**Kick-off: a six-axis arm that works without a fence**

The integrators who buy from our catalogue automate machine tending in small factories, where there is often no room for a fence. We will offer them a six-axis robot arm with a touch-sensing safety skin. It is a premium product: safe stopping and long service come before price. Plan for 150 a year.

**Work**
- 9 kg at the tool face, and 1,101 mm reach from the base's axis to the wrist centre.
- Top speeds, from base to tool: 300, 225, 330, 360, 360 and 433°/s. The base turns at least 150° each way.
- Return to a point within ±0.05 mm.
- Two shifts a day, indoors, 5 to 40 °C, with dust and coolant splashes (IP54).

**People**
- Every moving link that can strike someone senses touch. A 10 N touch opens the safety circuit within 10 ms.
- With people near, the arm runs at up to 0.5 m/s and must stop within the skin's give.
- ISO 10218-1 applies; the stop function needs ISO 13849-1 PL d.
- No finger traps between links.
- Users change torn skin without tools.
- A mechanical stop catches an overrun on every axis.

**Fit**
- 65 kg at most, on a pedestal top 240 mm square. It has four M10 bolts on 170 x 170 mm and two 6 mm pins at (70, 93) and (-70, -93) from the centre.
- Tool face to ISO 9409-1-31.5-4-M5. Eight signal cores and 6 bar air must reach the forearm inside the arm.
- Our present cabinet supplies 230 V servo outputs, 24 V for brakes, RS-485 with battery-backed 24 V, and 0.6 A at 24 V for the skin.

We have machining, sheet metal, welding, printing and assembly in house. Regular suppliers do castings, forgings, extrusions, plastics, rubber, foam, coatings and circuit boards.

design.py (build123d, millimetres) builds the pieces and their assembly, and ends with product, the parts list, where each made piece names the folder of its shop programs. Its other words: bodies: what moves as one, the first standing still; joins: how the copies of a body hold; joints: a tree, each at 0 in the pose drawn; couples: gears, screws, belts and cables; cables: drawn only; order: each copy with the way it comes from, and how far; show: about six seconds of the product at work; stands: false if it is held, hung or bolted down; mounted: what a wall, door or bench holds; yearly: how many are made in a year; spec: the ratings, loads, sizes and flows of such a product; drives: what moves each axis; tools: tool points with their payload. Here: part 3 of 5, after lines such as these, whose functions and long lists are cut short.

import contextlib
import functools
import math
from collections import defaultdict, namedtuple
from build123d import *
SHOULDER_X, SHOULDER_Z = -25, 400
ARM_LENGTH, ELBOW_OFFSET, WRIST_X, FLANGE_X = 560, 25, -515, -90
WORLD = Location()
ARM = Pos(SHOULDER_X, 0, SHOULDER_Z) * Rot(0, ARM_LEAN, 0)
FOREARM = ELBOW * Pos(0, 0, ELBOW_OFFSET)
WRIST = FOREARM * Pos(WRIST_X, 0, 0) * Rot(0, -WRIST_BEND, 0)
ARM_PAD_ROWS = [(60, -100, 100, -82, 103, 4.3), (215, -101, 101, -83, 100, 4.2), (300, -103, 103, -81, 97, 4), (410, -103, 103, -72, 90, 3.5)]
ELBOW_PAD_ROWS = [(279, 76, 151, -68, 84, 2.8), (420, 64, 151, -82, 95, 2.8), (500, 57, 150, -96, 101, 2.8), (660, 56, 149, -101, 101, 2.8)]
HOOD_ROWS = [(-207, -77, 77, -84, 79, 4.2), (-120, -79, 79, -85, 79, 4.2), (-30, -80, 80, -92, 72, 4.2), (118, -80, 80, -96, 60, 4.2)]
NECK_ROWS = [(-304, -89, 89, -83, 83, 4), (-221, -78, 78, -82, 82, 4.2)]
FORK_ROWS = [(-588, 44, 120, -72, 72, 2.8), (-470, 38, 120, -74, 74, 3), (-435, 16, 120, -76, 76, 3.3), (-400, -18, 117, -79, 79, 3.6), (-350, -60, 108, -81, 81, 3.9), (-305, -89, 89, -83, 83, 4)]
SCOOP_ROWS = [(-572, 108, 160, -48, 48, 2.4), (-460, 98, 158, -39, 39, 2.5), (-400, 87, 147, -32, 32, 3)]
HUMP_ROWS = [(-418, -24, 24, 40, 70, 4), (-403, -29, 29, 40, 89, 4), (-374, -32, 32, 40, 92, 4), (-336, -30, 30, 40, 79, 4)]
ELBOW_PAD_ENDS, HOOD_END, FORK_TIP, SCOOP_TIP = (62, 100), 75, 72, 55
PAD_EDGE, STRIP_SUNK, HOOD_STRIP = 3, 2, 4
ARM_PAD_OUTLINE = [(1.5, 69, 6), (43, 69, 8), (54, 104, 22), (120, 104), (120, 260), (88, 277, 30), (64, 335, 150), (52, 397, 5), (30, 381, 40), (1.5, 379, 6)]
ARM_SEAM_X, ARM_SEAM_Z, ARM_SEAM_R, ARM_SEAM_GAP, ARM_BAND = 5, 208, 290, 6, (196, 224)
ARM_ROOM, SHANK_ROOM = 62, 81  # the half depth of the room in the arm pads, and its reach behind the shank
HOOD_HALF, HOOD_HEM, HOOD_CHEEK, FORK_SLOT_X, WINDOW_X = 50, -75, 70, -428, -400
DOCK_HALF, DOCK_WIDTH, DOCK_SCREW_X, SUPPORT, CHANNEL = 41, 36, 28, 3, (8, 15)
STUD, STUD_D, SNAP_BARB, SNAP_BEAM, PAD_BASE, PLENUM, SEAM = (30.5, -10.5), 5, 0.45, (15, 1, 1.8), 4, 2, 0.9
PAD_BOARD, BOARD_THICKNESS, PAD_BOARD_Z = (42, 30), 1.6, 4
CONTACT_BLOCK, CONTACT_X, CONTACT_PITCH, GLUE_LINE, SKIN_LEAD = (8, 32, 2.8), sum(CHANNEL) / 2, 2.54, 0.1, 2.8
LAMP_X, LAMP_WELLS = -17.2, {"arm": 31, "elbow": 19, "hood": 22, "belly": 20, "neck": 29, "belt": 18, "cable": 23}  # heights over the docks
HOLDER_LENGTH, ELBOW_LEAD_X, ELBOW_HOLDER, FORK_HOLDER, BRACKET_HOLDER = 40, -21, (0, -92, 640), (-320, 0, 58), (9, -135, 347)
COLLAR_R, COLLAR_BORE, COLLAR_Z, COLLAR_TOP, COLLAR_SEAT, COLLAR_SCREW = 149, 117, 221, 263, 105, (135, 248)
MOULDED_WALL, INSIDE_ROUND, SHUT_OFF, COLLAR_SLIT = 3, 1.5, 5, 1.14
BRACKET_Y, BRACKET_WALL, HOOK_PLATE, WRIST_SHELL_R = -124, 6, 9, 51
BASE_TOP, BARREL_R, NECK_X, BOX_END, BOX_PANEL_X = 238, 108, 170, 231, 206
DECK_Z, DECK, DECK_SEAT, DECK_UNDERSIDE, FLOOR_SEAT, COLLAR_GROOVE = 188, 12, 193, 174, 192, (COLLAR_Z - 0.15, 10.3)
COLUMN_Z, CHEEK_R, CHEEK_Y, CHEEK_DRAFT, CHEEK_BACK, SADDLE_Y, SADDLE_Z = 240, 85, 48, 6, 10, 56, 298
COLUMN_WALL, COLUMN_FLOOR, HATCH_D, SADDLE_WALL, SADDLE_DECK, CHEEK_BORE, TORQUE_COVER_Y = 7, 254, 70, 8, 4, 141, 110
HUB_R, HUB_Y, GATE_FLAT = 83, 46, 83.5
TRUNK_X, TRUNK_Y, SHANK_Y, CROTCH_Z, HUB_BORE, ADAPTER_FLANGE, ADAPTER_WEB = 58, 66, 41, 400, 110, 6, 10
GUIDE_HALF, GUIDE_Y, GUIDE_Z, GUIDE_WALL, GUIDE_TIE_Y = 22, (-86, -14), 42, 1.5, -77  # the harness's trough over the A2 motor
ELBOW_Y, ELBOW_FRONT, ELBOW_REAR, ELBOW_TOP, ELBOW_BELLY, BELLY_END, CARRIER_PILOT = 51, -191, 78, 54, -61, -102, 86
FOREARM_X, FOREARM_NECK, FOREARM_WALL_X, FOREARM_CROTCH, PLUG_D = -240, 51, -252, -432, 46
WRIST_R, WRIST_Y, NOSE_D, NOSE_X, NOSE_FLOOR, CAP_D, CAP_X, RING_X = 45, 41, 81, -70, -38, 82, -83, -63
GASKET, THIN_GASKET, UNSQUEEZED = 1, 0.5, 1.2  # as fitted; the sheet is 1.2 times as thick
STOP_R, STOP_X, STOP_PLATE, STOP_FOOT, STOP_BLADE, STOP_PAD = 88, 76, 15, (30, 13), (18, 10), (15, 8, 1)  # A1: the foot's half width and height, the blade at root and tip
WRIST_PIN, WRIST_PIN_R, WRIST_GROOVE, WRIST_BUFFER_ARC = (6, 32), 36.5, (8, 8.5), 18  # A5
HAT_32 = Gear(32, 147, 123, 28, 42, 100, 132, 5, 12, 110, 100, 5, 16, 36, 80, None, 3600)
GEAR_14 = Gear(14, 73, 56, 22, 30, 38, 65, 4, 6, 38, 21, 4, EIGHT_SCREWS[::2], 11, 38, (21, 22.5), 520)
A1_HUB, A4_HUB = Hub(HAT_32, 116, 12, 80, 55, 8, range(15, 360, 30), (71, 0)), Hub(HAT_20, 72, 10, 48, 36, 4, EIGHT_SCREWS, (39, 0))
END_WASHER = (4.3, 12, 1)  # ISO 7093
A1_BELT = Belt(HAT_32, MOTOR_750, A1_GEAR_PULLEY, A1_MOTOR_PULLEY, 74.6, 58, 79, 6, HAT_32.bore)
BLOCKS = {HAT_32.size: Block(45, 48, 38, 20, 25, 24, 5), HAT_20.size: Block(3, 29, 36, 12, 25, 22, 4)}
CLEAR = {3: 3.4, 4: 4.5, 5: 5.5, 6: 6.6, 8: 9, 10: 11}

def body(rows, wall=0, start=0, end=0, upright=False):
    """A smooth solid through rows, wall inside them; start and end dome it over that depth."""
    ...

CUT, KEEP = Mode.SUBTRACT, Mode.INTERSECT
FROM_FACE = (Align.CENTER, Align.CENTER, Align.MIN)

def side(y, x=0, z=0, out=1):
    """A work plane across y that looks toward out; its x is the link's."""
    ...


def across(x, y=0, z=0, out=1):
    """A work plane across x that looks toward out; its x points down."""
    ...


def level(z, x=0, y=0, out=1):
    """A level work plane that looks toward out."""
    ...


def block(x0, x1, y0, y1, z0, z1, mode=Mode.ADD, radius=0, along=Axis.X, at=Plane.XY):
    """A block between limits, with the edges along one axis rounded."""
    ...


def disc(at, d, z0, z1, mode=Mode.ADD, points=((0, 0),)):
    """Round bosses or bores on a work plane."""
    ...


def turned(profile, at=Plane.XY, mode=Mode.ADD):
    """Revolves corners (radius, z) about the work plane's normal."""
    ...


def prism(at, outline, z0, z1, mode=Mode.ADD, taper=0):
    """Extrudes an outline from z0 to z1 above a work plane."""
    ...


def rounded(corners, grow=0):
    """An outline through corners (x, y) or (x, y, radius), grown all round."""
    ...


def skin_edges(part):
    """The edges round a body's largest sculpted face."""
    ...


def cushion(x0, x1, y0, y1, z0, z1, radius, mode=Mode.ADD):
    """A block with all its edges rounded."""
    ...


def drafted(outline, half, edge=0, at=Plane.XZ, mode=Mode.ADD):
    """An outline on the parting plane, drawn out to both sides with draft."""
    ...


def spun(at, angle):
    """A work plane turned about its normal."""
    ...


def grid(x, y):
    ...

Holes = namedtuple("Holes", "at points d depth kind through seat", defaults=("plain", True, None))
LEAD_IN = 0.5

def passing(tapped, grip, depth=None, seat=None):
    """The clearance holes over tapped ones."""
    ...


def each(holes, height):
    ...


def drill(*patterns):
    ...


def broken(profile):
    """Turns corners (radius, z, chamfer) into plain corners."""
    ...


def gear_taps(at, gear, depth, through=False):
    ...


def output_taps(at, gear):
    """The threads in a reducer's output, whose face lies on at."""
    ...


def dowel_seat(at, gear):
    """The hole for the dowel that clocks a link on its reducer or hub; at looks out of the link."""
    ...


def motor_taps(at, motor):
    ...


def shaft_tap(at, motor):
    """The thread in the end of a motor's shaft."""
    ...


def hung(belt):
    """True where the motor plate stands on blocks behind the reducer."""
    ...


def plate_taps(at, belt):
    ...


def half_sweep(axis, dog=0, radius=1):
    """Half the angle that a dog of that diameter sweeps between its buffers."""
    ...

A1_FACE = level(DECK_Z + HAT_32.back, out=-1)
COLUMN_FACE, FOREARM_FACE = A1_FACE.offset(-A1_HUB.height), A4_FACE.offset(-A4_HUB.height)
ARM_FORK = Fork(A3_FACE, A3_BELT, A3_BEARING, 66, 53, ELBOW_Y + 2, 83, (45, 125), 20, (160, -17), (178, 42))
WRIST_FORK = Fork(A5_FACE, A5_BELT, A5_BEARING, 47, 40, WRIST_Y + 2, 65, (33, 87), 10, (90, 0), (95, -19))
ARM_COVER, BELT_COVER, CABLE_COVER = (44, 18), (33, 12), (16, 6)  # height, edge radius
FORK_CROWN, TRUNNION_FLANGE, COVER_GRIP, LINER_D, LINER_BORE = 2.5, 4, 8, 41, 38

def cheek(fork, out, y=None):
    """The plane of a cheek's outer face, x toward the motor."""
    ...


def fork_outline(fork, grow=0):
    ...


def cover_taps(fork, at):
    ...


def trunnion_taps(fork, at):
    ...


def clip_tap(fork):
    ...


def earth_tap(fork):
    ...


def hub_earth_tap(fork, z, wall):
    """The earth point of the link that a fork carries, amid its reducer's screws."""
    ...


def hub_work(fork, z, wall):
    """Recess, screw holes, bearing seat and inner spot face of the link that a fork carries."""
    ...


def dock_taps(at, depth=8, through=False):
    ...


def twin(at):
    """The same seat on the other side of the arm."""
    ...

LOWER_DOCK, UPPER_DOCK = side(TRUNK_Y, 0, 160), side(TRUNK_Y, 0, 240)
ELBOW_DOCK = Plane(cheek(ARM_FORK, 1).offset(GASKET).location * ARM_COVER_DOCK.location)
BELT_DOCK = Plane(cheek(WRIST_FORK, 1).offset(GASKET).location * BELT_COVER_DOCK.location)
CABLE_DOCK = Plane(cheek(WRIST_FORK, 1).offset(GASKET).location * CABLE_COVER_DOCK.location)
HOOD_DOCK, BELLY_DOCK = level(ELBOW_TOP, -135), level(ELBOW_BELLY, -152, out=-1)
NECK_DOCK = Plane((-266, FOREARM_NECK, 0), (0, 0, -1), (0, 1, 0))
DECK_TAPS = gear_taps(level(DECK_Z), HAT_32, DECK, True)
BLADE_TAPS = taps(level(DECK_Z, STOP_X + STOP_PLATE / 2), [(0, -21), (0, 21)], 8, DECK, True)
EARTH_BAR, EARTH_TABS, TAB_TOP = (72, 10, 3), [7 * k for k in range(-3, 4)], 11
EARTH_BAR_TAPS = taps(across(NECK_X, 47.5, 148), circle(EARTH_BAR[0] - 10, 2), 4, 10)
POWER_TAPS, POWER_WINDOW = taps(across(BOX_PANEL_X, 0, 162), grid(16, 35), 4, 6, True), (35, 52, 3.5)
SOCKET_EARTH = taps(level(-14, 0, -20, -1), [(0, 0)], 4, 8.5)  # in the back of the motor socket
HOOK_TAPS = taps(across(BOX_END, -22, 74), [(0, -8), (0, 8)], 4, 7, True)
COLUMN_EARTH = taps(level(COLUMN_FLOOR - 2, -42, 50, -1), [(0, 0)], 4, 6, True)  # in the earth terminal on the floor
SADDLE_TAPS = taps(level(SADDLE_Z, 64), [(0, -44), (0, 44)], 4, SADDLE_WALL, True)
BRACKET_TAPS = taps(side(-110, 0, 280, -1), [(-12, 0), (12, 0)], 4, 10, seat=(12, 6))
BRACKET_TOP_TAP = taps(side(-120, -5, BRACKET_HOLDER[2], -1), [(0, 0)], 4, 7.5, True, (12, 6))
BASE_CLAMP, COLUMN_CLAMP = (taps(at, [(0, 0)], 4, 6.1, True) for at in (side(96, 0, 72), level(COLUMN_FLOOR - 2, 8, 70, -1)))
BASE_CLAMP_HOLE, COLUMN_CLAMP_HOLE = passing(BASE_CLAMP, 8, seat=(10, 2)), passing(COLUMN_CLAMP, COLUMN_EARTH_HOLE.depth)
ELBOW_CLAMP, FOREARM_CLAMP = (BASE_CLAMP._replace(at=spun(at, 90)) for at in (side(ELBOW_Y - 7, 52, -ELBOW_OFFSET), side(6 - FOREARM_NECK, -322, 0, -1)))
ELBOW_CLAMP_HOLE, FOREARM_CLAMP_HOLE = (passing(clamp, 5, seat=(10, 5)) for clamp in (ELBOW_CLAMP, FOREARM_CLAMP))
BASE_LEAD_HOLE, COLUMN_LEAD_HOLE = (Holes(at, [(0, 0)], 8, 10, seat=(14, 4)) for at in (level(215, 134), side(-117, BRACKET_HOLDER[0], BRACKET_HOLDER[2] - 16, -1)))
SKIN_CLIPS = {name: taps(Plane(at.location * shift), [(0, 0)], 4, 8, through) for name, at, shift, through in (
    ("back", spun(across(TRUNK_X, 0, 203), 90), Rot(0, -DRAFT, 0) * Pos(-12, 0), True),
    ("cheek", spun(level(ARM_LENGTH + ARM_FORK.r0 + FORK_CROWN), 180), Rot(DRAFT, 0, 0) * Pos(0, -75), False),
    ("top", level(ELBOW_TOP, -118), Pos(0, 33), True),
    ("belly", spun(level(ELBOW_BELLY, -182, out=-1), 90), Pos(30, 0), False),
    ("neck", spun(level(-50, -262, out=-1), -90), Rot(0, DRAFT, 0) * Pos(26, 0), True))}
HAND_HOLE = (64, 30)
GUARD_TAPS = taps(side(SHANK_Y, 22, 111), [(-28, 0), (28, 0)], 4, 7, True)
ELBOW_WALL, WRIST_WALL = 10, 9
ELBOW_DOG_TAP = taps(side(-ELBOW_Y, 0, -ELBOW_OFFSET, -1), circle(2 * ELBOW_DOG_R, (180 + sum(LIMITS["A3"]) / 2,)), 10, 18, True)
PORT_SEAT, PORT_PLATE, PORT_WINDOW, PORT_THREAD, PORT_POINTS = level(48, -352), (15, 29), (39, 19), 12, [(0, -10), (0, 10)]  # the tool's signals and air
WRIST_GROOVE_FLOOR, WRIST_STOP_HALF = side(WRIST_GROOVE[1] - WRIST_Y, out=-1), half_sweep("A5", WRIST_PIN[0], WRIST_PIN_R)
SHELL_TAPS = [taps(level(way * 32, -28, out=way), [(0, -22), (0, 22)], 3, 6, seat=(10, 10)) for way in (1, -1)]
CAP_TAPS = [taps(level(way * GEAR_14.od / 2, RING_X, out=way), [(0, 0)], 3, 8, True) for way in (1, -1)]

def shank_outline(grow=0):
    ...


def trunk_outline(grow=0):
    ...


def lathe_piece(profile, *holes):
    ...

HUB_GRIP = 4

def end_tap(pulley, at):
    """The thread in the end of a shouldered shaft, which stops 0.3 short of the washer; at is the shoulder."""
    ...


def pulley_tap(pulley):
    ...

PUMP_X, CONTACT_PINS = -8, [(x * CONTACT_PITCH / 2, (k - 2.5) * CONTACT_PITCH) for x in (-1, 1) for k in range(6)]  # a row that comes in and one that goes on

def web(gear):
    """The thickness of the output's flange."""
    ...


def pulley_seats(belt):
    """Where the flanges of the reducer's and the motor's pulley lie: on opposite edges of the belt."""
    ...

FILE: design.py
def make_tapping_screw(d, length):
    with BuildPart() as part:
        turned([(0, -length), (0.1 * d, -length), (d / 2, 0.8 * d - length), (d / 2, 0), (0.95 * d, 0), (0.95 * d, 0.48 * d), (0.64 * d, 0.83 * d), (0, 0.83 * d)])
        for x, y in ((0.45 * d, 0.4), (0.4, 0.45 * d)):
            block(-x, x, -y, y, 0.4 * d, d, CUT)
    return part.part


def make_nut(d, across_flats, height):
    with BuildPart() as part:
        with BuildSketch():
            RegularPolygon(across_flats / 2, 6, major_radius=False)
            Circle(d / 2, mode=CUT)
        extrude(amount=height)
    return part.part


def make_dowel(d, length, oversize=0):
    r = (d + oversize) / 2
    return lathe_piece(broken([(0, 0), (r, 0, d / 10), (r, length, d / 10), (0, length)]))


CLIP_BAND, CLIP_EAR, CLAMP_FOOT, TIE_WIDTH = 1.2, 7, 7, 7.6
CLAMP_BORES = {"Harness clamp": 26, "Elbow clamp": 20, "Forearm clamp": 16}  # one kind of mount, with its tie drawn tight on each bundle


def make_clip(bore):
    x, z = bore / 2 + CLIP_EAR, bore / 2 + CLIP_BAND
    with BuildPart() as part:
        disc(side(0, x, z), 2 * z, -5, 5)
        block(-5, x, -5, 5, 0, CLIP_BAND)
        disc(side(0, x, z), bore, -5, 5, CUT)
        disc(Plane.XY, CLEAR[4], 0, CLIP_BAND, CUT)
    return part.part


def make_harness_clamp(bore):
    eye, thread = across(0, 0, -CLAMP_FOOT - bore / 2), BASE_CLAMP._replace(at=Plane.XY)
    with BuildPart() as part:
        block(-7, 7, -11, 11, 0.4 - CLAMP_FOOT, 0, radius=2, along=Axis.Z)
        disc(eye, bore + 2 * CLIP_BAND, -TIE_WIDTH / 2, TIE_WIDTH / 2)
        disc(eye, bore, -TIE_WIDTH / 2, TIE_WIDTH / 2, CUT)
        drill(thread)
    return part.part


def make_guide_tie():
    """Straps the harness into the trough of its guide."""
    with BuildPart() as part:
        flank = [(GUIDE_HALF, GUIDE_Z), (GUIDE_HALF, GUIDE_Z + 8), (9, HUB_BORE / 2)]
        for grow, mode in ((CLIP_BAND, Mode.ADD), (0, CUT)):
            prism(Plane.XY, rounded(flank + [(-x, z) for x, z in flank[::-1]], grow), -TIE_WIDTH / 2, TIE_WIDTH / 2, mode)
    return part.part


WASHER, LUG, LUG_END = 0.5, 0.8, (13, 0, 2.1)


def make_washer(bore, d, thickness):
    return lathe_piece([(bore / 2, 0), (d / 2, 0), (d / 2, thickness), (bore / 2, thickness)])


def make_earth_lug():
    end, _, height = LUG_END
    with BuildPart() as part:
        disc(Plane.XY, 8, 0, LUG)
        block(0, 8, -1.5, 1.5, 0, LUG)
        disc(across(0, 0, height), 4, 7, end)
        disc(Plane.XY, 4.3, 0, LUG, CUT)
    return part.part


def make_earth_terminal():
    top = -COLUMN_EARTH.depth
    with BuildPart() as part:
        block(-5, 5, -5, 5, top, 0)
        block(-13, 13, -3.15, 3.15, top, top + 0.8)
        drill(COLUMN_EARTH._replace(at=Plane.XY))
    return part.part


def make_earth_bar():
    with BuildPart() as part:
        Box(*EARTH_BAR, align=FROM_FACE)
        for x in EARTH_TABS:
            block(x - 0.4, x + 0.4, -2.4, 2.4, 0, TAB_TOP)
        drill(passing(EARTH_BAR_TAPS._replace(at=Plane.XY), EARTH_BAR[2]))
    return part.part


def make_socket(thread):
    r = thread / 2
    return lathe_piece([(0, -10), (r, -10), (r, 0), (r + 3, 0), (r + 3, 4), (r + 1, 4), (r + 1, thread + 2), (r - 1, thread + 2), (r - 1, 8), (0, 8)])


SOCKET_FLANGE, PORT_STUD, PORT_NUT = 4, 7, (15, 4)


def make_motor_socket():
    with BuildPart() as part:
        block(-21.5, 21.5, -40, 40, 0, SOCKET_FLANGE, radius=5, along=Axis.Z)
        block(-21.5, 21.5, -30, 30, 0, 29, radius=4, along=Axis.Z)
        block(-18, 18, -27, 27, 20, 29, CUT, 2, Axis.Z)
        block(-17, 17, -25.5, 25.5, SOCKET_EARTH.at.origin.Z, 0, radius=4, along=Axis.Z)
        drill(passing(POWER_TAPS._replace(at=Plane.XY), SOCKET_FLANGE), SOCKET_EARTH)
    return part.part


def make_port():
    """An angled bulkhead fitting. It is pushed through its plate looking toward the wrist, and a nut draws it onto its O-ring."""
    mouth = across(0, 0, 7, -1)
    with BuildPart() as part:
        turned([(0, -PORT_STUD), (PORT_THREAD / 2, -PORT_STUD), (PORT_THREAD / 2, 0), (8, 0), (8, 13), (7, 14), (0, 14)])
        disc(mouth, 11, 0, 22)
        disc(mouth, 8, 14, 22, CUT)
    return part.part


def grommet(d, wall):
    """Drawn at its free size; the cast hole squeezes its skirt."""
    r, bead = d / 2, -wall - 0.8
    return lathe_piece([(0, 0), (r - 3, 0), (r - 3, bead - 3.5), (r - 1, bead - 3.5), (r + 1.7, bead - 0.5), (r + 1.7, bead), (r + 0.9, bead), (r + 0.9, 0), (r + 3, 0), (r + 3, 1.5), (0, 1.5)])


def make_forearm_plug():
    return grommet(PLUG_D, 7)


def make_column_plug():
    return grommet(HATCH_D, SADDLE_WALL)

def make_hand_hole_plug():
    """An oval grommet at its free size, as the round ones."""
    (length, width), bead = HAND_HOLE, -COLUMN_WALL - 1
    with BuildPart() as part:
        for grow, z0, z1, taper, mode in ((3, 0, 1.5, 0, Mode.ADD), (0.6, 0, bead, 0, Mode.ADD), (1.4, bead, bead - 3, 35, Mode.ADD), (-3, 0, bead - 3, 0, CUT)):
            with BuildSketch(Plane.XY.offset(z0)):
                SlotOverall(length + 2 * grow, width + 2 * grow)
            extrude(amount=abs(z1 - z0), dir=(0, 0, math.copysign(1, z1 - z0)), taper=taper, mode=mode)
    return part.part


def make_lead_grommet():
    r = BASE_LEAD_HOLE.d / 2
    return lathe_piece([(1.4, -7), (r - 0.5, -7), (r + 0.3, -5.5), (r + 0.3, 0), (r + 2, 0), (r + 2, 1.5), (1.4, 1.5)])


def make_contact_block():
    """Both leads are soldered and potted into it. Its pins are drawn pressed in 0.7 mm by the pad's board, with 6 N in all."""
    with BuildPart() as part:
        Box(*CONTACT_BLOCK, align=FROM_FACE)
        disc(Plane.XY, 1, 0, PAD_BOARD_Z, points=CONTACT_PINS)
    return part.part


def make_check_valve():  # drawn open, as it stands while the pump runs
    return lathe_piece([(0.4, 0), (2.5, 0), (2.5, 0.5), (1.2, 0.5), (0.8, 2.2), (0.4, 2.2)])


def make_pump():
    with BuildPart() as part:
        block(-10, 10, -10, 10, -2, 0, radius=1.5, along=Axis.Z)
        disc(Plane.XY, 2.6, 0, BOARD_THICKNESS)
        disc(Plane.XY, 0.8, -2, BOARD_THICKNESS, CUT)
    return part.part


# ================================================================ pads
# A pad is soft open-pore foam in an airtight skin. Its form is an outside, and the room that the mould's core leaves in it.
Form = namedtuple("Form", "outside room")


def largest(part):
    return max(part.solids(), key=lambda solid: solid.volume)


def base_pocket(dock, well):
    """Room for the pad's base, and over its board a plenum, where the pores stay open. A well leads the lamp's light to about 3 mm under the skin."""
    length, width = (size / 2 - 1.5 for size in PAD_BOARD)
    block(-DOCK_HALF - 0.3, DOCK_HALF + 0.3, -DOCK_WIDTH / 2 - 0.3, DOCK_WIDTH / 2 + 0.3, -12, SUPPORT + PAD_BASE, radius=4.3, along=Axis.Z, at=dock)
    block(-length, length, -width, width, 0, SUPPORT + PAD_BASE + PLENUM, radius=1, along=Axis.Z, at=dock)
    turned([(0, 0), (5, 0), (4, LAMP_WELLS[well]), (0, LAMP_WELLS[well])], dock.shift_origin(dock.from_local_coords((LAMP_X + 1, 0))))


def clip_room(tap, mode=Mode.ADD, reach=6):
    block(-reach, 12, -6, 6, -3, 6.5, mode, 2, Axis.Z, tap.at)


def pad(form):
    with BuildPart() as foam:
        add(form.outside)
        add(form.room, mode=CUT)
    with BuildPart() as part:
        add(largest(foam.part))
    return part.part


def make_pad_base():
    """The board is glued against its ledge. Each of the support's studs snaps between two beams, which spring in the plate's own plane."""
    (length, width), (span, beam, catch) = (size / 2 for size in PAD_BOARD), SNAP_BEAM
    top, slot = SUPPORT + PAD_BASE, STUD_D / 2 + 0.1
    with BuildPart() as part:
        block(-DOCK_HALF, DOCK_HALF, -DOCK_WIDTH / 2, DOCK_WIDTH / 2, SUPPORT, top, radius=4, along=Axis.Z)
        block(-length - 0.2, length + 0.2, -width - 0.2, width + 0.2, 0, PAD_BOARD_Z + BOARD_THICKNESS, CUT)
        block(1.5 - length, length - 1.5, 1.5 - width, width - 1.5, 0, top, CUT)
        disc(Plane.XY, 8.4, 0, top, CUT, dock_taps(Plane.XY).points)
        for x, y in grid(*STUD):
            at = level(SUPPORT, x, y)
            for y0, y1 in ((-slot, slot), (slot + beam, slot + beam + 1), (-slot - beam - 1, -slot - beam)):
                block(-span / 2, span / 2, y0, y1, 0, PAD_BASE, CUT, at=at)
            block(-span / 2, span / 2, -slot - beam, slot + beam, catch, PAD_BASE, CUT, at=at)
            for x0, x1 in ((-span / 2, -slot - SNAP_BARB), (slot + SNAP_BARB, span / 2)):
                block(x0, x1, -1.5, 1.5, 0, PAD_BASE, at=at)
    return part.part


def mirrored(piece):
    with BuildPart() as part:
        add(piece)
        mirror(about=Plane.XZ, mode=Mode.REPLACE)
    return part.part


def seam(grow, mode):
    """The arc on which the two rows of arm pads meet."""
    disc(side(0, ARM_SEAM_X, ARM_SEAM_Z + ARM_SEAM_R), 2 * (ARM_SEAM_R + grow), -130, 130, mode)


def tray_room(fork, grow, top, edge):
    with BuildPart() as room:
        prism(cheek(fork, 1, 0), fork_outline(fork, grow), -10, top)
        fillet(room.edges().group_by(Axis.Y)[-1], edge)
    return room.part


def arm_pad_form(upper):
    with BuildPart() as outside:
        add(body(ARM_PAD_ROWS, upright=True))
        prism(Plane.YZ, rounded(ARM_PAD_OUTLINE), -120, 120, KEEP)
        seam((-1 if upper else 1) * ARM_SEAM_GAP / 2, KEEP if upper else CUT)
        fillet([edge for edge in outside.edges().filter_by(GeomType.CIRCLE) if edge.center().Y < 2 and abs(edge.center().Z - ARM_SEAM_Z) < 12], 6)
        fillet(skin_edges(outside.part), PAD_EDGE)
    with BuildPart() as room:
        drafted(rounded([(-ARM_ROOM, 20, 25), (ARM_ROOM, 20, 25), (ARM_ROOM, 300, 200), (48, 440, 25), (-48, 440, 25), (-ARM_ROOM, 300, 200)]), TRUNK_Y + SUPPORT, 16)
        if upper:  # both pads end in a blunt edge where the room breaks out, as foam doesn't fill a feather
            block(-57, 57, 0, 80, 311, 400)
            prism(cheek(ARM_FORK, 1, 0), fork_outline(ARM_FORK, 4.8), -10, 130)
        else:
            prism(Plane.XZ, shank_outline(4), 10, -HUB_Y - 0.5)
            block(-59, SHANK_ROOM, 0, 60, 60, 91)
            block(50, 65, 0, 19, 196, 220)  # over the lead's clip
        base_pocket(UPPER_DOCK if upper else LOWER_DOCK, "arm")
    return Form(outside.part, room.part)


@functools.cache
def make_lower_arm_pad_right():
    return pad(arm_pad_form(False))


def make_lower_arm_pad_left():
    return mirrored(make_lower_arm_pad_right())


@functools.cache
def make_upper_arm_pad_right():
    return pad(arm_pad_form(True))


def make_upper_arm_pad_left():
    return mirrored(make_upper_arm_pad_right())


def elbow_pad_form(out):
    """The holder, or on the right the lead, stands in a notch that is open toward the arm, so that the pad draws off its core."""
    (x, y, z), (notch, half) = ELBOW_HOLDER, (ELBOW_LEAD_X, 3.5) if out > 0 else (ELBOW_HOLDER[0], 8)
    with BuildPart() as room:
        prism(Plane.YZ, rounded(ARM_PAD_OUTLINE, ARM_SEAM_GAP), -120, 120)
        cushion(-160, -70, 0, 86, 290, 492, 18)
        add(tray_room(ARM_FORK, 4.7, ELBOW_DOCK.origin.Y + SUPPORT, ARM_COVER[1] + 4))
        block(notch - half - 1, x + 9, 30, 11 - y, z - 20, z + 1)
        block(notch - half, notch + half, 30, half - y, z - 20, z + 40, radius=2.5, along=Axis.Z)
        base_pocket(ELBOW_DOCK, "elbow")
    return Form(body(ELBOW_PAD_ROWS, start=ELBOW_PAD_ENDS[0], end=ELBOW_PAD_ENDS[1], upright=True), room.part)


def make_elbow_pad_right():
    return pad(elbow_pad_form(1))


def make_elbow_pad_left():
    return mirrored(pad(elbow_pad_form(-1)))


HOOD_CREST, HOOD_ROOM = [(-230, ELBOW_TOP + SUPPORT), (-40, ELBOW_TOP + SUPPORT, 100), (ELBOW_REAR + 9, 32, 15)], ELBOW_Y + SUPPORT  # the top and half width of the room under the hood


def hood_form():
    with BuildPart() as outside:
        add(body(HOOD_ROWS, end=HOOD_END))
        for way in (1, -1):
            prism(Plane.XZ, rounded([(-112, 110), (-120, -5, 100), (-132, -62, 25), (-215, -110), (140, -110), (140, 110)]), way * HOOD_HALF, way * 100, CUT)
        fillet(skin_edges(outside.part), PAD_EDGE)
        block(HOOD_ROWS[0][0] - 1, 140, -100, 100, HOOD_HEM, 100, KEEP)
    with BuildPart() as room:
        prism(Plane.XZ, rounded([*HOOD_CREST, (HOOD_CREST[-1][0], -58), (140, -58), (140, -120), (HOOD_CREST[0][0], -120)]), -HOOD_ROOM, HOOD_ROOM)
        base_pocket(HOOD_DOCK, "hood")
        clip_room(SKIN_CLIPS["top"])
    return Form(outside.part, room.part)


def make_hood_pad():
    return pad(hood_form())


def belly_form():
    with BuildPart() as outside:
        add(body(HOOD_ROWS, end=HOOD_END))
        block(-205, -104, -52, 52, -110, ELBOW_BELLY - SUPPORT, KEEP, 8, Axis.Z)
        fillet(skin_edges(outside.part), PAD_EDGE)
    with BuildPart() as room:
        base_pocket(BELLY_DOCK, "belly")
        clip_room(SKIN_CLIPS["belly"])
    return Form(outside.part, room.part)


def make_belly_pad():
    return pad(belly_form())


def neck_room(x0):
    half = FOREARM_NECK + SUPPORT
    block(x0, -200, -half, half, 1 - half, half - 1, radius=9)


def neck_form():
    with BuildPart() as outside:
        add(body(NECK_ROWS))
        fillet(skin_edges(outside.part), PAD_EDGE)
        block(NECK_ROWS[0][0] - 1, NECK_ROWS[-1][0] + 1, SEAM, 120, -100, 100, KEEP)
    with BuildPart() as room:
        neck_room(-400)
        for turn in (0, 180):  # turned over, it serves the other side
            base_pocket(spun(NECK_DOCK, turn), "neck")
        clip_room(SKIN_CLIPS["neck"], reach=40)
    return Form(outside.part, room.part)


def make_neck_pad():
    return pad(neck_form())


def lip_outline(grow=0):
    """The fork support's lip, which lines the slot round the wrist."""
    end = FORK_SLOT_X - WRIST_X + 4
    return rounded([(-52, -52, 50), (end, -57), (end, 57), (-52, 52, 50)], grow)


def fork_form(dock, edge):
    with BuildPart() as outside:
        add(body(FORK_ROWS, start=FORK_TIP))
        fillet(outside.faces().sort_by(Axis.X)[-1].edges(), PAD_EDGE)
        if dock is CABLE_DOCK:
            add(body(SCOOP_ROWS, start=SCOOP_TIP), mode=CUT)
            fillet([edge for edge in skin_edges(outside.part) if edge.center().Y > 105 and edge.bounding_box().max.X < WINDOW_X + 5], PAD_EDGE)
            block(WINDOW_X - 5.5, WINDOW_X + 0.5, 70, 130, -29.5, 29.5, CUT)
            block(WINDOW_X - 2, WINDOW_X + 23, 70, 130, -3, 3, CUT, 2, Axis.Y)
        add(body(HUMP_ROWS))
        block(-700, FORK_ROWS[-1][0] + 1, SEAM, 140, -100, 100, KEEP)
    with BuildPart() as room:
        add(tray_room(WRIST_FORK, 4.7, dock.origin.Y + SUPPORT, edge + 4))
        neck_room(FORK_SLOT_X + 2)
        prism(cheek(WRIST_FORK, 1, 0), lip_outline(0.4), -10, FOREARM_NECK + 0.5)
        block(-700, FORK_SLOT_X, -45, 45, -100, 100, radius=30, along=Axis.Z)
        block(-350, -335, 45, 63, -18, -5)
        block(FORK_HOLDER[0] - 16, -280, -20, 12, 0, 120, radius=5, along=Axis.Z)
        block(FORK_SLOT_X - 10, FORK_HOLDER[0] - 14, -20, 20, 0, 65, radius=3)  # the way of the tool's lead and hose
        block(-PORT_PLATE[0] - 1, PORT_PLATE[0] + 1, -20, PORT_PLATE[1] + 1, -10, 7, radius=2, at=PORT_SEAT)
        base_pocket(dock, "cable" if dock is CABLE_DOCK else "belt")
    return Form(outside.part, room.part)


def make_fork_pad_right():
    return pad(fork_form(BELT_DOCK, BELT_COVER[1]))


def make_fork_pad_left():
    return mirrored(pad(fork_form(CABLE_DOCK, CABLE_COVER[1])))


# ================================================================ support layer
def docking(dock, channel=(0, DOCK_HALF + 1, *CHANNEL)):
    """Two snap studs, two screw holes, a window for the board, a channel for the chain and the pump's air, and two notches that place the contact block."""
    length, width = (size / 2 for size in PAD_BOARD)
    block(-length, length, -width, width, -1, SUPPORT, CUT, 3, Axis.Z, dock)
    block(*channel, -80, SUPPORT, CUT, at=dock)
    x, y, _ = (size / 2 + GLUE_LINE for size in CONTACT_BLOCK)
    block(CONTACT_X - x, CONTACT_X + x, -y, y, -1, SUPPORT, CUT, at=dock)
    drill(passing(dock_taps(dock), SUPPORT))
    # Each stud catches by 0.35 a side and lets go over a 45 degree ramp, at a pull of about 20 N.
    r, catch = STUD_D / 2, SUPPORT + SNAP_BEAM[2] - 0.05
    stud = [(0, 1), (r, 1), (r, catch), (r + SNAP_BARB, catch + SNAP_BARB), (r + SNAP_BARB, catch + 0.9), (r - 0.2, catch + 2.1), (0, catch + 2.1)]
    for way in (1, -1):
        turned(stud, Plane(dock.from_local_coords(Vector(STUD) * way), dock.x_dir, dock.z_dir))


def make_pad_support():
    with BuildPart() as part:
        block(2 - DOCK_HALF, DOCK_HALF - 2, -DOCK_WIDTH / 2 - 1, DOCK_WIDTH / 2 + 1, 0, SUPPORT, radius=6, along=Axis.Z)
        docking(Plane.XY)
    return part.part


@functools.cache
def make_arm_support_right():
    """A plate under both pads, and a thin band round the link arm that carries the seam's strip. Nothing hard stands in the seam, so the pads keep their whole stroke."""
    with BuildPart() as part:
        block(-TRUNK_X - SUPPORT, TRUNK_X + SUPPORT, -TRUNK_Y - SUPPORT, TRUNK_Y + SUPPORT, *ARM_BAND, radius=19, along=Axis.Z)
        block(-TRUNK_X - 0.3, TRUNK_X + 0.3, -TRUNK_Y, TRUNK_Y, *ARM_BAND, CUT, 16.5, Axis.Z)
        prism(Plane.XY, rounded([(-TRUNK_X - SUPPORT, SEAM), (0, SEAM), (0, 20), (TRUNK_X + SUPPORT, 20), (TRUNK_X + 1.8, 80), (-TRUNK_X - 1.8, 80)]), *ARM_BAND, KEEP)
        block(-DOCK_HALF, DOCK_HALF, TRUNK_Y, TRUNK_Y + SUPPORT, LOWER_DOCK.origin.Z - 21, UPPER_DOCK.origin.Z + 21, radius=6, along=Axis.Y)
        docking(LOWER_DOCK)
        docking(UPPER_DOCK)
    return part.part


def make_arm_support_left():
    return mirrored(make_arm_support_right())


def make_seam_strip():
    """Soft foam that fills the seam between the arm's pads, and gives with them. Turned round, it serves the other side."""
    half, width = (size - STRIP_SUNK for size in (ARM_SEAM_X - ARM_PAD_ROWS[1][3], ARM_PAD_ROWS[1][2]))
    inside, at = TRUNK_X + SUPPORT + ARM_SEAM_X, level(ARM_SEAM_Z, ARM_SEAM_X)
    with BuildPart() as part:
        prism(at, rounded([(half, SEAM), (half, width, 50), (-half, width, 50), (-half, SEAM)]), -5, 20)
        block(-inside, inside, -30, TRUNK_Y + SUPPORT, -5, 20, CUT, 18, Axis.Z, at)
        seam(ARM_SEAM_GAP / 2 - 0.5, KEEP)
        seam(0.5 - ARM_SEAM_GAP / 2, CUT)
    return part.part


def make_hood_strip():
    """Soft foam on the hood's front face, which narrows the gap at A4."""
    _, _, half, bottom, top, _ = HOOD_ROWS[0]
    with BuildPart() as part:
        block(STRIP_SUNK - half, half - STRIP_SUNK, bottom + STRIP_SUNK, top - STRIP_SUNK, 0, HOOD_STRIP, radius=42, along=Axis.Z)
        block(-ELBOW_Y - 1, ELBOW_Y + 1, -100, ELBOW_TOP + 1, 0, HOOD_STRIP, CUT, 6, Axis.Z)
        block(-90, 90, -100, HOOD_HEM + 6, 0, HOOD_STRIP, CUT)
    return part.part


def tray(fork, dock, edge, hem, channel):
    """A shell over a cheek and its cover."""
    add(tray_room(fork, 4.3, dock.origin.Y + SUPPORT, edge + 4))
    add(tray_room(fork, 2.3, dock.origin.Y, edge + 2), mode=CUT)
    block(-700, 200, -200, hem, -200, 700, CUT)
    docking(dock, channel)


def elbow_support(out):
    """Lies about its dock; the left one carries a cable holder."""
    x, y, z = ELBOW_HOLDER
    with BuildPart() as shell:
        prism(Plane.XZ, rounded([(-51, 285, 5), (67, 285, 5), (79, 315, 40), (79, 378), (-62, 378), (-62, 315, 40)]), -54, -120)
        prism(Plane.YZ, rounded(ARM_PAD_OUTLINE, 3), -120, 120, KEEP)
        prism(Plane.YZ, rounded(ARM_PAD_OUTLINE, 0.5), -120, 120, CUT)
        block(-59, 59, 50, 120, 326, 380, CUT)
        tray(ARM_FORK, ELBOW_DOCK, ARM_COVER[1], 56, (*CHANNEL, -80, 0))
        with BuildPart(mode=CUT):
            prism(Plane.XZ, trunk_outline(1.5), 0, -TRUNK_Y - 1)
            block(-90, 90, 0, TRUNK_Y + 1, 378, 700)
            block(-90, -20, 0, ARM_FORK.half + 6, 322, 500)
        if out < 0:
            mirror(about=Plane.XZ, mode=Mode.REPLACE)
            block(x - 8, x + 8, y - 8, y + 8, z - 11, z, radius=3, along=Axis.Z)
            disc(level(z, x, y), 2.8, -13, 0, CUT)
        else:  # a notch for the lead's clip
            block(x - 12, x + 6, 0, -y - 6, z - 20, z, CUT)
    with BuildPart() as part:
        add(shell.part.moved((ELBOW_DOCK if out > 0 else twin(ELBOW_DOCK)).location.inverse()))
    return part.part


def make_elbow_support_right():
    return elbow_support(1)


def make_elbow_support_left():
    return elbow_support(-1)


def make_hood_support():
    """A thin saddle that lies on the elbow housing, wholly under the foam."""
    x, half, top = HOOD_ROWS[0][0] + 1, ELBOW_Y + 0.5, ELBOW_TOP + SUPPORT
    with BuildPart() as part:
        prism(Plane.XZ, rounded([(x, top), (x + HOOD_CHEEK, top), (x + HOOD_CHEEK, 46), (x + 32, 38), (x + 6, HOOD_HEM + 10), (x, HOOD_HEM + 10)]), -half - 2.2, half + 2.2)
        block(x, x + HOOD_CHEEK, -half, half, -100, ELBOW_TOP, CUT)
        block(x, -55, -HOOD_HALF, HOOD_HALF, ELBOW_TOP, ELBOW_TOP + SUPPORT)
        docking(HOOD_DOCK)
        block(19, 33, CHANNEL[0], 60, -1, SUPPORT, CUT, at=HOOD_DOCK)
        clip_room(SKIN_CLIPS["top"], CUT)
    return part.part


def fork_tray(dock, edge, channel):
    hem = WRIST_FORK.gap + 0.5
    prism(cheek(WRIST_FORK, 1, 0), lip_outline(), hem, FOREARM_NECK)
    tray(WRIST_FORK, dock, edge, hem, channel)
    block(FORK_SLOT_X + 2, -300, 0, FOREARM_NECK + 1, -70, 70, CUT)
    for z in (48, -56):
        prism(Plane.XY, rounded([(FORK_SLOT_X + 2, SEAM), (FORK_SLOT_X + 2, hem + 1), (FORK_SLOT_X - 35, hem + 1), (FORK_SLOT_X - 35, hem), (FORK_SLOT_X - 1, hem, 29), (FORK_SLOT_X - 1, SEAM)]), z, z + 8)


def make_fork_support_right():
    with BuildPart() as part:
        fork_tray(BELT_DOCK, BELT_COVER[1], (0, 130, *CHANNEL))
    return part.part


def make_fork_support_left():
    """A shield and its fin close the end of the pad's scoop."""
    foot = CABLE_DOCK.origin.Y + 1
    with BuildPart() as part:
        fork_tray(CABLE_DOCK, CABLE_COVER[1], (*CHANNEL, -180, 0))
        prism(Plane.YZ, rounded([(foot, -29, 14), (116, -29, 14), (116, 29, 14), (foot, 29, 14)]), WINDOW_X - 5, WINDOW_X)
        block(WINDOW_X - 6, WINDOW_X - 2, foot + 6, 113, -26, 26, CUT, 11)
        prism(Plane.XY, rounded([(WINDOW_X - 1, foot), (WINDOW_X + 21, foot), (WINDOW_X + 21, 113), (WINDOW_X - 1, 116)]), -2.5, 2.5)
        block(*CHANNEL, -180, 0, 0, SUPPORT, CUT, at=CABLE_DOCK)
    return mirrored(part.part)


# ================================================================ guards and holders
def collar_ring(wall=0):
    """The half behind A1 of a crowned ring whose tongue lies in the base's groove; with a wall, its hollow."""
    foot, ledge = COLLAR_Z - 2 * wall, COLLAR_Z + 10
    crest, tongue = (wall + 2, [wall + 2]) if wall else (MOULDED_WALL + INSIDE_ROUND, [])  # radii; outside, the tongue keeps a flat top for the groove to hold
    section = [(COLLAR_SEAT, foot), (COLLAR_R, foot), (COLLAR_R - 0.7, 251, 12), (COLLAR_BORE + 0.7, COLLAR_TOP + 2, crest), (COLLAR_BORE, ledge, 1), (COLLAR_SEAT + 0.1 + 0.1 * wall, ledge, *tongue)]
    with BuildPart() as ring:
        with BuildSketch(Plane.YZ):
            add(rounded(section, -wall))
        revolve(axis=Axis((0, 0, 0), (0, 0, -1)), revolution_arc=180)
        prism(Plane.XZ, rounded([(-5, 210), (wall + 0.1, 210), (wall + 0.8, 270), (-5, 270)]), -160, 160, CUT)
    return ring.part


def collar_form(rear):
    with BuildPart() as form:
        add(collar_ring())
        if rear:
            prism(level(244), rounded([(COLLAR_R + x, y, 3) for x, y in grid(8, 22)]), 0, 30, CUT, -3)
            y, z = COLLAR_SCREW
            for way in (1, -1):  # notches, through which the screws go in
                prism(level(z - 4), rounded([(x, way * y + v, 3) for x, v in ((30, -3.6), (90, -3.6), (90, 3.6), (30, 3.6))]), 0, 30, CUT, -3)
    return form.part


def collar_moulding(rear):
    with BuildPart() as part:
        add(collar_form(rear))
        with BuildPart(mode=CUT) as hollow:  # with a second wall for the screws' threads in the front half
            add(collar_ring(MOULDED_WALL))
            if not rear:
                prism(Plane.XZ, rounded([(8.3, 210), (12, 210), (12.5, COLLAR_TOP), (7.8, COLLAR_TOP)]), -160, 160, CUT)
            cross_walls = [face for face in hollow.faces().filter_by(GeomType.PLANE) if abs(face.normal_at().X) > 0.9]
            fillet([edge for face in cross_walls for edge in face.edges() if edge.bounding_box().max.Z > COLLAR_Z], INSIDE_ROUND)
    return part.part


def collar_holes(rear):
    return Holes(Plane((COLLAR_SLIT / 2, 0, 0), (0, -1, 0), (-1, 0, 0)), [(way * COLLAR_SCREW[0], COLLAR_SCREW[1]) for way in (1, -1)], *((4, MOULDED_WALL) if rear else (2.8, 12.5)))


def collar(rear):
    holes = collar_holes(rear)
    with BuildPart() as part:
        add(collar_moulding(rear))
        disc(holes.at, holes.d, -holes.depth - 1, 1, CUT, holes.points)
    return part.part


def make_front_collar():
    return collar(False)


def make_rear_collar():
    return collar(True)


def make_saddle_guard():
    """Fills the pinch under the link arm's hub. Screwed down behind the hub, it slides out to the front with the arm in place."""
    half = CHEEK_Y - 1
    with BuildPart() as part:
        block(-66, SHOULDER_X + 13, -half, half, SADDLE_Z, SADDLE_Z + 32, radius=3, along=Axis.Z)
        disc(side(0, SHOULDER_X, SHOULDER_Z), 2 * HUB_R + 8, -60, 60, CUT)
        prism(level(SADDLE_Z), rounded([(-20, -half), (40, -half), (55, -49), (70, -49, 3), (70, 49, 3), (55, 49), (40, half), (-20, half)]), 0, SADDLE_DECK)
        over = HATCH_D / 2 + 4
        block(-over, 80, -over, over, SADDLE_Z, SADDLE_Z + 2, CUT)
        drill(passing(SADDLE_TAPS, SADDLE_DECK))
    return part.part


def make_shoulder_guard_right():
    """Fills the shear gap between the link arm and a cheek."""
    with BuildPart() as part:
        with BuildSketch(Plane.XZ.offset(-SHANK_Y)):
            add(rounded([(-22, 76), (76, 45), (76, 118, 10), (-13, 118, 5)]))
            Circle(HUB_R + 0.5, mode=CUT)
        extrude(amount=SHANK_Y - HUB_Y)
        drill(passing(GUARD_TAPS, 2.5, seat=(8.5, 4)))
    return part.part


def make_shoulder_guard_left():
    return mirrored(make_shoulder_guard_right())


SHELL_PARTING = 0.3


def wrist_shell_room():
    """The hollow under the shell, round two screw bosses."""
    with BuildPart() as room:
        disc(across(0), NOSE_D + 15 - 2 * MOULDED_WALL, -60, 0)
        prism(Plane.XY, rounded([(-51.5, -33.5), (0, -33.5), (0, 33.5), (-51.5, 33.5)]), 0, 60, KEEP, 1)
        disc(side(0), 2 * (WRIST_SHELL_R - MOULDED_WALL), -45, 45)
        disc(across(0), NOSE_D + 1.6, -60, 0)
        block(-60, -20, -45, 45, 0, 22)
        prism(Plane.XY, rounded(grid(60, 45)), 0, 60, KEEP, SHUT_OFF)  # the flanks on which the mould shuts
        for point in SHELL_TAPS[0].points:
            turned([(0, 0), (4.6, 0), (4.9, 18), (0, 18)], Plane(SHELL_TAPS[0].at.from_local_coords(point)), CUT)
        block(-80, 80, -70, 70, -60, SHELL_PARTING)
    return room.part


def make_wrist_shell():
    with BuildPart() as part:
        disc(across(0), NOSE_D + 15, -60, -20)
        disc(across(0), NOSE_D + 19, -60, -50.8)  # the rim
        prism(Plane.XY, rounded([(-54.5, -36.5), (0, -36.5), (0, 36.5), (-54.5, 36.5)]), 0, 60, KEEP, 1)
        disc(side(0), 2 * WRIST_SHELL_R, -45, 45)
        prism(Plane.XY, rounded(grid(70, 40.5)), 0, 60, KEEP, 1)
        add(wrist_shell_room(), mode=CUT)
        block(-13.6, -12.4, -45, 45, WRIST_SHELL_R - 2.5, 60, CUT)
        for point in SHELL_TAPS[0].points:
            turned([(0, 0), (CLEAR[3] / 2, 0), (CLEAR[3] / 2, 3), (3.05, 3), (3.3, 20), (0, 20)], Plane(SHELL_TAPS[0].at.from_local_coords(point)), CUT)
    return part.part


def make_wrist_ring():
    with BuildPart() as part:
        turned(broken([(NOSE_D / 2 + 0.9, -5), (NOSE_D / 2 + 3.5, -5, LEAD_IN), (NOSE_D / 2 + 3.5, 7), (NOSE_D / 2 + 0.9, 7)]), across(RING_X))
        block(-80, 0, 0.5 - WRIST_FORK.gap, WRIST_FORK.gap - 0.5, -50, 50, KEEP)
        for holes in CAP_TAPS:
            disc(holes.at, 9, (NOSE_D - GEAR_14.od) / 2, 9.5)
            drill(passing(holes, 6, seat=(6.2, 4)))
        block(RING_X - 3, RING_X + 4, -7, 7, 30, 60, CUT, 3, Axis.Z, Plane.XY.rotated((40, 0, 0)))
    return part.part


def make_cable_holder():
    top = HOLDER_LENGTH
    with BuildPart() as part:
        with BuildSketch(Plane.XZ):
            add(rounded([(-7, 0), (7, 0), (7, top - 14, 8), (11, top - 7, 3), (11, top, 2), (-11, top, 2), (-11, top - 7, 3), (-7, top - 14, 8)]))
            with Locations((0, top - 5)):
                Circle(SKIN_LEAD / 2 - 0.1, mode=CUT)  # squeezes the lead's jacket
            Polygon((1, top - 5), (4, top + 1), (-4, top + 1), (-1, top - 5), align=None, mode=CUT)
        extrude(amount=6.5, both=True)
        drill(Holes(level(6), [(0, 0)], CLEAR[4], 6, seat=(7.8, top)))
        disc(side(0, 0, top - 16), 4, -7, 7, CUT)
    return part.part


BRACKET_TOP_GRIP = BRACKET_TOP_TAP.at.origin.Y - BRACKET_Y + BRACKET_WALL


def make_column_bracket():
    x, y, z = BRACKET_HOLDER
    with BuildPart() as part:
        prism(Plane.XZ, rounded([(-54, 274, 9), (27, 272, 9), (20, 298, 20), (40, 367, 18), (-16, 371, 26)]), -BRACKET_Y, BRACKET_WALL - BRACKET_Y)
        chamfer(part.faces().sort_by(Axis.Y)[0].edges(), 1)
        standoff = BRACKET_TAPS.at.origin.Y - BRACKET_Y
        disc(BRACKET_TAPS.at, 11, 0, standoff, points=BRACKET_TAPS.points)
        disc(BRACKET_TOP_TAP.at, 11, 0, BRACKET_TOP_GRIP - BRACKET_WALL)
        disc(side(y, x, z), 19, 0, 8)
        disc(side(y, x, z), 2.8, 0, 15, CUT)
        disc(side(y, x, z - 16), 8, 0, 15, CUT)
        drill(passing(BRACKET_TAPS, standoff + BRACKET_WALL), passing(BRACKET_TOP_TAP, BRACKET_TOP_GRIP))
    return part.part


HOOK_Y, HOOK_EYE = -48, (284, 89)


def make_box_holder():
    """A clip for the skin's lead, and under it a horn that limits a dress pack's bend."""
    z = HOOK_TAPS.at.origin.Z
    with BuildPart() as part:
        block(BOX_END, BOX_END + HOOK_PLATE, HOOK_Y - 7, -7, z - 9, z + 9, radius=3)
        with BuildSketch(Plane.XZ.offset(-HOOK_Y)):
            add(rounded([(BOX_END + 2, z - 7), (274, 79, 10), (290, 79, 3), (292, 95, 3), (278, 99, 3), (270, 91, 10), (BOX_END + 2, z + 8)]))
            with BuildLine():
                horn = CenterArc((250, 41), 32, -12, 102)
            SlotArc(horn, 9)
            with Locations(HOOK_EYE):
                Circle(2.4, mode=CUT)
        extrude(amount=4.5, both=True)
        drill(passing(HOOK_TAPS, HOOK_PLATE))
    return part.part


# ================================================================ fitting: where each copy lies, on which body, and in what order
FRAMES = {"base": WORLD, "column": WORLD, "link arm": ARM, "elbow": FOREARM, "forearm": FOREARM, "wrist": WRIST, "flange": WRIST}
PLACES, BODIES, STANDARD = defaultdict(list), defaultdict(list, {"base": []}), {}
ORDER, JOINS, SHAFTS, COUPLES, MOTORS, LUGS = [], [], [], [], {}, {}


def fit(piece, link, at=Plane.XY, body=None):
    """Places a copy on a work plane of a link, and names it."""
    PLACES[piece].append(FRAMES[link] * at.location)
    copy = f"{piece}-{len(PLACES[piece])}"
    BODIES[body or link].append(copy)
    return copy


def point(link, *xyz):
    return [round(v, 4) for v in (FRAMES[link] * Pos(*xyz)).position]


def heading(link, way):
    return [round(v, 6) for v in (FRAMES[link] * Pos(*way)).position - FRAMES[link].position]


def put(copies, link="base", way=None, travel=200, **words):
    step = {"put": [copies] if isinstance(copies, str) else list(copies), **words}
    ORDER.append({**step, "from": heading(link, way), "travel": travel} if way else step)
    return copies


@contextlib.contextmanager
def bench(name):
    """What is put inside is built aside as a group."""
    first = len(ORDER)
    yield
    ORDER[first:] = [{"group": name, "steps": ORDER[first:]}]


def bolt(link, holes, grip, length, kind="Screw", travel=60, body=None):
    """Cap screws are class 12.9. Every metric screw is set in thread locker, which also seals the holes that go through."""
    size = f"{'' if kind == 'Tapping screw' else 'M'}{holes.d}x{length}"
    STANDARD[f"{kind} {size}"] = {"bought": {"Screw": "ISO4762", "Button screw": "ISO7380", "Set screw": "ISO4026", "Tapping screw": "TAPPING"}[kind] + " " + size}
    return put([fit(f"{kind} {size}", link, at, body) for at in each(holes, grip)], link, holes.at.z_dir, travel)


def fasten(piece, link, at, host, join, way=None, travel=40):
    JOINS.append([put(fit(piece, link, at), link, way or at.z_dir, travel), host, join])


def press_dowel(link, seat, host, piece="Dowel"):
    for at in each(seat, -seat.depth):
        fasten(piece, link, at, host, "press", travel=15)


def buffer_seats(at, axis):
    """Where an axis's two cradles lie: one face up and one face down, at the ends of the dog's sweep."""
    return [spun(Plane(at.origin, at.x_dir, at.z_dir * way), half_sweep(axis)) for way in (1, -1)]


def reducer(axis, name, gear, at, housed, driven, ratio, key_way=None):
    """A strain-wave unit with its seal; housed is the link that holds its housing, driven the one on its output."""
    seat = Plane(FRAMES[driven].inverse() * FRAMES[housed] * at.location)
    seat = Plane(seat.origin, BACK if abs(seat.z_dir.Y) > 0.5 else seat.x_dir, seat.z_dir)
    with bench(f"{axis} reducer"):
        housing, output = fit(f"{name} gear housing", housed, at), fit(f"{name} flexspline", driven, seat)
        generator = fit(f"{name} wave generator", housed, Plane(at.origin, key_way or at.x_dir, at.z_dir), f"{axis} input")
        put([housing, output, generator])
        JOINS.append([put(fit(f"Lip seal {gear.out}", housed, at.offset(3)), housed, -at.z_dir, 20), housing, "press"])
    shaft(f"{axis} input", housed, at)
    COUPLES.append({"follows": f"{axis} input", "drive": axis, "ratio": ratio, "between": [generator, output], "unit": True})


def shaft(name, link, at):
    SHAFTS.append({"name": name, "type": "hinge", "on": link, "moves": name, "at": point(link, *at.origin), "axis": heading(link, at.z_dir)})


def servo(axis, motor, link, at, body):
    parts = [fit(f"{part} {motor.watts} W", link, at, body if part == "Rotor" else None) for part in ("Stator", "Rotor", "Brake", "Resolver")]
    MOTORS[axis] = parts[:2], link, at, motor
    put(parts)


def keyed(name, pulley, link, at, body, way):
    copy, tap = put(fit(name, link, at, body), link, way, 40), pulley_tap(pulley)
    if pulley.recess:  # the screw draws it against the shaft's shoulder
        thread = end_tap(pulley, at)
        put(fit("End washer", link, thread.at.offset(0.3), body), link, way, 40)
        bolt(link, thread, 0.3 + END_WASHER[2], 10, "Button screw", body=body)
        return copy
    length = 5 if pulley.screw == 4 else 3
    piece, seat = f"Set screw M{pulley.screw}x{length}", Plane(at.location * tap.at.offset(length - tap.depth - 0.01).location)
    STANDARD[piece] = {"bought": f"ISO4026 M{pulley.screw}x{length}"}
    put(fit(piece, link, seat, body), link, seat.z_dir, 15)
    return copy

def belt_drive(axis, name, belt, at, link, driven, ratio, pulleys):
    """Builds the reducer with its pulley, and the motor with its plate and pulley."""
    gear_seat, motor_seat = (Plane(at.location * seat.location) for seat in pulley_seats(belt))
    flange = Plane(at.location * (level(belt.plate_z + belt.plate, belt.span, out=-1) if hung(belt) else level(belt.plate_z, belt.span)).location)
    flange, motor_seat = (Plane(seat.origin, -seat.x_dir if axis == "A1" else at.y_dir if axis == "A4" else seat.x_dir, seat.z_dir) for seat in (flange, motor_seat))
    reducer(axis, name, belt.gear, at, link, driven, ratio)
    with bench(f"{axis} gear"):
        put(f"@{axis} reducer")
        wheel = keyed(pulleys[0], belt.driven, link, gear_seat, f"{axis} input", at.z_dir)
    with bench(f"{axis} motor"):
        servo(axis, belt.motor, link, flange, f"{axis} rotor")
        put(fit(f"{axis} motor plate", link, at.offset(belt.plate_z)), link, flange.z_dir, 50)
        bolt(link, motor_taps(flange, belt.motor), belt.plate, {3: 10, 4: 14, 5: 16}[belt.motor.screw])
        pinion = keyed(pulleys[1], belt.driver, link, motor_seat, f"{axis} rotor", flange.z_dir)
    shaft(f"{axis} rotor", link, Plane(flange.origin, z_dir=at.z_dir))
    COUPLES.append({"follows": f"{axis} rotor", "drive": f"{axis} input", "between": [pinion, wheel], "belt": f"{axis} belt-1"})


def mount_motor(axis, belt, at, link, path=None):
    fixing, path = plate_taps(at, belt), path or [heading(link, at.z_dir * 200)]
    seat = BLOCKS[belt.gear.size] if hung(belt) else None
    if seat:
        put([fit(f"{axis} motor block", link, foot) for foot in each(fixing._replace(points=[(seat.x, seat.y), (seat.x, -seat.y)]), 0)], path=path)
    put(f"@{axis} motor", path=path)
    put(fit(f"{axis} belt", link, at.offset(belt.teeth_z)), in_place="wound")
    bolt(link, fixing, belt.plate + (seat.height if seat else 0), {"A1": 40, "A3": 14, "A4": 40, "A5": 10}[axis])


def mount_hub(axis, hub, at, link):
    screws = output_taps(at, hub.gear)
    put(fit(f"{axis} hub", link, screws.at), link, screws.at.z_dir)
    bolt(link, screws, HUB_GRIP, {3: 10, 5: 12}[screws.d])


def couple_motor(axis, gear, motor, link, face, flange):
    """The screw goes in through the output's bore."""
    tip = shaft_tap(flange, motor)
    bolt(link, tip, face.to_local_coords(tip.at.origin).Z - web(gear) - 0.05, {3: 10, 6: 20}[tip.d], body=f"{axis} input")


def support_bearing(bearing, link, at, inner_body):
    return [fit(f"Bearing {bearing.code} outer", link, at), fit(f"Bearing {bearing.code} inner", link, at, inner_body)]


def fork_joint(axis, name, fork, link, carried, casting, z, wall, ratio, pulleys, fit_out):
    """Hangs a casting in a fork, on its reducer."""
    gear, seat = fork.belt.gear, hub_work(fork, z, wall)[2]
    with bench(casting):
        housing = put(fit(casting, carried))
        outer, inner = put(support_bearing(fork.bearing, carried, seat.at.offset(-seat.depth), link), carried, (0, -1, 0), 30)
        press_dowel(carried, dowel_seat(side(fork.face.origin.Y, 0, z), gear), housing)
        fit_out()
    put(f"@{casting}", link, -fork.face.x_dir, 300)
    belt_drive(axis, name, fork.belt, fork.face, link, carried, ratio, pulleys)
    put(f"@{axis} gear", link, (0, 1, 0))
    bolt(link, gear_taps(cheek(fork, 1), gear, 0), gear.back - gear.seat, 5 * gear.screw)
    bolt(carried, output_taps(side(fork.face.origin.Y, 0, z), gear), wall, {4: 16, 8: 22}[gear.out_screw])
    JOINS.append([outer, housing, "glue"])  # retaining compound


def mount_trunnion(trunnion, fork, link):
    put(trunnion, link, LEFT)
    bolt(link, trunnion_taps(fork, cheek(fork, -1)), TRUNNION_FLANGE, 12)


def tie_mount(piece, link, thread, hole, *path):
    put(fit(piece, link, thread.at), path=[heading(link, move) for move in path])
    bolt(link, thread, hole.depth, 10, "Button screw")


def fit_out_elbow():
    """The dog is a screw's head, which runs in the rebate of the link arm's left cheek."""
    bolt("elbow", ELBOW_DOG_TAP, 0, 16)
    LUGS["elbow"] = earth_screw("elbow", hub_earth_tap(ARM_FORK, -ELBOW_OFFSET, ELBOW_WALL), UP, DOWN)
    tie_mount("Elbow clamp", "elbow", ELBOW_CLAMP, ELBOW_CLAMP_HOLE, (0, -30, 0), (100, 0, 0))


def fit_out_wrist():
    for seat in buffer_seats(WRIST_GROOVE_FLOOR.offset(WRIST_GROOVE[1] / 2), "A5"):
        fasten("Wrist buffer", "wrist", seat, "Wrist body-1", "glue", LEFT)
    LUGS["wrist"] = earth_screw("wrist", hub_earth_tap(WRIST_FORK, 0, WRIST_WALL), BACK)


def clip(size, link, tap, length=8, path=None):
    put(fit(f"Clip {size}", link, tap.at), path=[heading(link, move) for move in path or [tap.at.z_dir * 40]])
    bolt(link, tap, CLIP_BAND, length, "Button screw")


def close_fork(fork, link, gasket, covers, *lug_ways):
    LUGS[link] = earth_screw(link, earth_tap(fork), *lug_ways)
    clip(fork.clip, link, clip_tap(fork))
    for out, name in zip((1, -1), covers):
        at = cheek(fork, out)
        put(fit(gasket, link, at), link, at.z_dir)
        put(fit(name, link, at.offset(GASKET)), link, at.z_dir)
        bolt(link, cover_taps(fork, at), GASKET + COVER_GRIP, 16)


def earth_screw(link, holes, *ways):
    """A serrated washer and a ring lug for each wire, on a bare machined face, under a screw that holds nothing else."""
    seats = [Plane(holes.at.offset(WASHER + k * LUG).origin, way, holes.at.z_dir) for k, way in enumerate(ways)]
    for piece, seat in [("Serrated washer", holes.at), *(("Earth lug", seat) for seat in seats)]:
        put(fit(piece, link, seat), link, seat.z_dir, 100)
    bolt(link, holes, WASHER + len(ways) * LUG, 8, "Button screw", 100)
    return seats


def by_hatch(seat):
    return [[0, 0, 2.5], [-seat.origin.X, -seat.origin.Y, 0], [0, 0, 260]]


def approach(link, dock):
    """Square to the dock; under the elbow, from the front first."""
    return [heading(link, dock.z_dir * 24), heading(link, (-450, 0, -30))] if dock is BELLY_DOCK else [heading(link, dock.z_dir * 200)]


def support(name, link, docks, at=Plane.XY):
    """The chain ends in the supports, and a pad makes contact as it snaps on: no lead hangs on a pad."""
    copy = fit(name, link, at)
    with bench(f"{copy} with contacts"):
        put(copy)
        for dock in docks:
            fasten("Contact block", link, dock.shift_origin(dock.from_local_coords((CONTACT_X, 0))), copy, "glue", travel=10)
    put(f"@{copy} with contacts", path=approach(link, docks[0]))
    for dock in docks:
        bolt(link, dock_taps(dock), SUPPORT, 8 if dock is BELLY_DOCK else 10, "Button screw")
    return copy


def snap_on(name, link, dock, carrier, at=Plane.XY):
    seat = dock.offset(PAD_BOARD_Z)
    nozzle = Plane(seat.from_local_coords((PUMP_X, 0)), seat.x_dir, seat.z_dir)
    copy, base, board = fit(name, link, at), fit("Pad base", link, dock), fit("Pad board", link, seat)
    with bench(f"{board} with pump"):
        put(board)
        fasten("Pump", link, nozzle, board, "glue", -dock.z_dir, 10)
        fasten("Check valve", link, nozzle.offset(BOARD_THICKNESS), board, "glue", travel=10)
        JOINS.append([board, put(base, link, dock.z_dir, 20), "glue"])
    with bench(f"{copy} with board"):
        put(copy)
        put(f"@{board} with pump", link, -dock.z_dir)
    put(f"@{copy} with board", path=approach(link, dock))
    JOINS.extend([[base, copy, "glue"], [base, carrier, "snap"]])


UP, DOWN, RIGHT, LEFT, BACK, FRONT = (0, 0, 1), (0, 0, -1), (0, 1, 0), (0, -1, 0), (1, 0, 0), (-1, 0, 0)
FOREARM_PULLEYS, WRIST_PULLEYS = ("Forearm gear pulley", "Wrist motor pulley"), ("Wrist gear pulley", "Wrist motor pulley")

# A1: base and column
put(fit("Base", "base"))
belt_drive("A1", "A1", A1_BELT, A1_FACE, "base", "column", 80, ("Base gear pulley", "Base motor pulley"))
put("@A1 gear", way=UP)
bolt("base", DECK_TAPS, HAT_32.back - HAT_32.seat, 25)
mount_hub("A1", A1_HUB, A1_FACE, "column")
mount_motor("A1", A1_BELT, A1_FACE, "base", [[0, 0, -40], [-40, 0, 0], [0, 0, -200]])
put(fit("A1 stop", "base", Plane((STOP_X, 0, DECK_Z), RIGHT, BACK)), way=UP)
bolt("base", BLADE_TAPS, STOP_FOOT[1], 25)
for out in (1, -1):
    fasten("Stop pad", "base", side(out * STOP_BLADE[1] / 2, BLADE_TAPS.at.origin.X, BASE_TOP - STOP_PAD[1] / 2, out), "A1 stop-1", "glue", UP)
put(fit("Harness clamp", "base", BASE_CLAMP.at), path=[[0, -30, 0], [0, 0, -120]])
bolt("base", BASE_CLAMP, BASE_CLAMP_HOLE.depth, 12, "Button screw")
fasten("Lead grommet", "base", BASE_LEAD_HOLE.at, "Base-1", "press")
put(fit("Base tube", "column", COLUMN_FACE), way=UP)
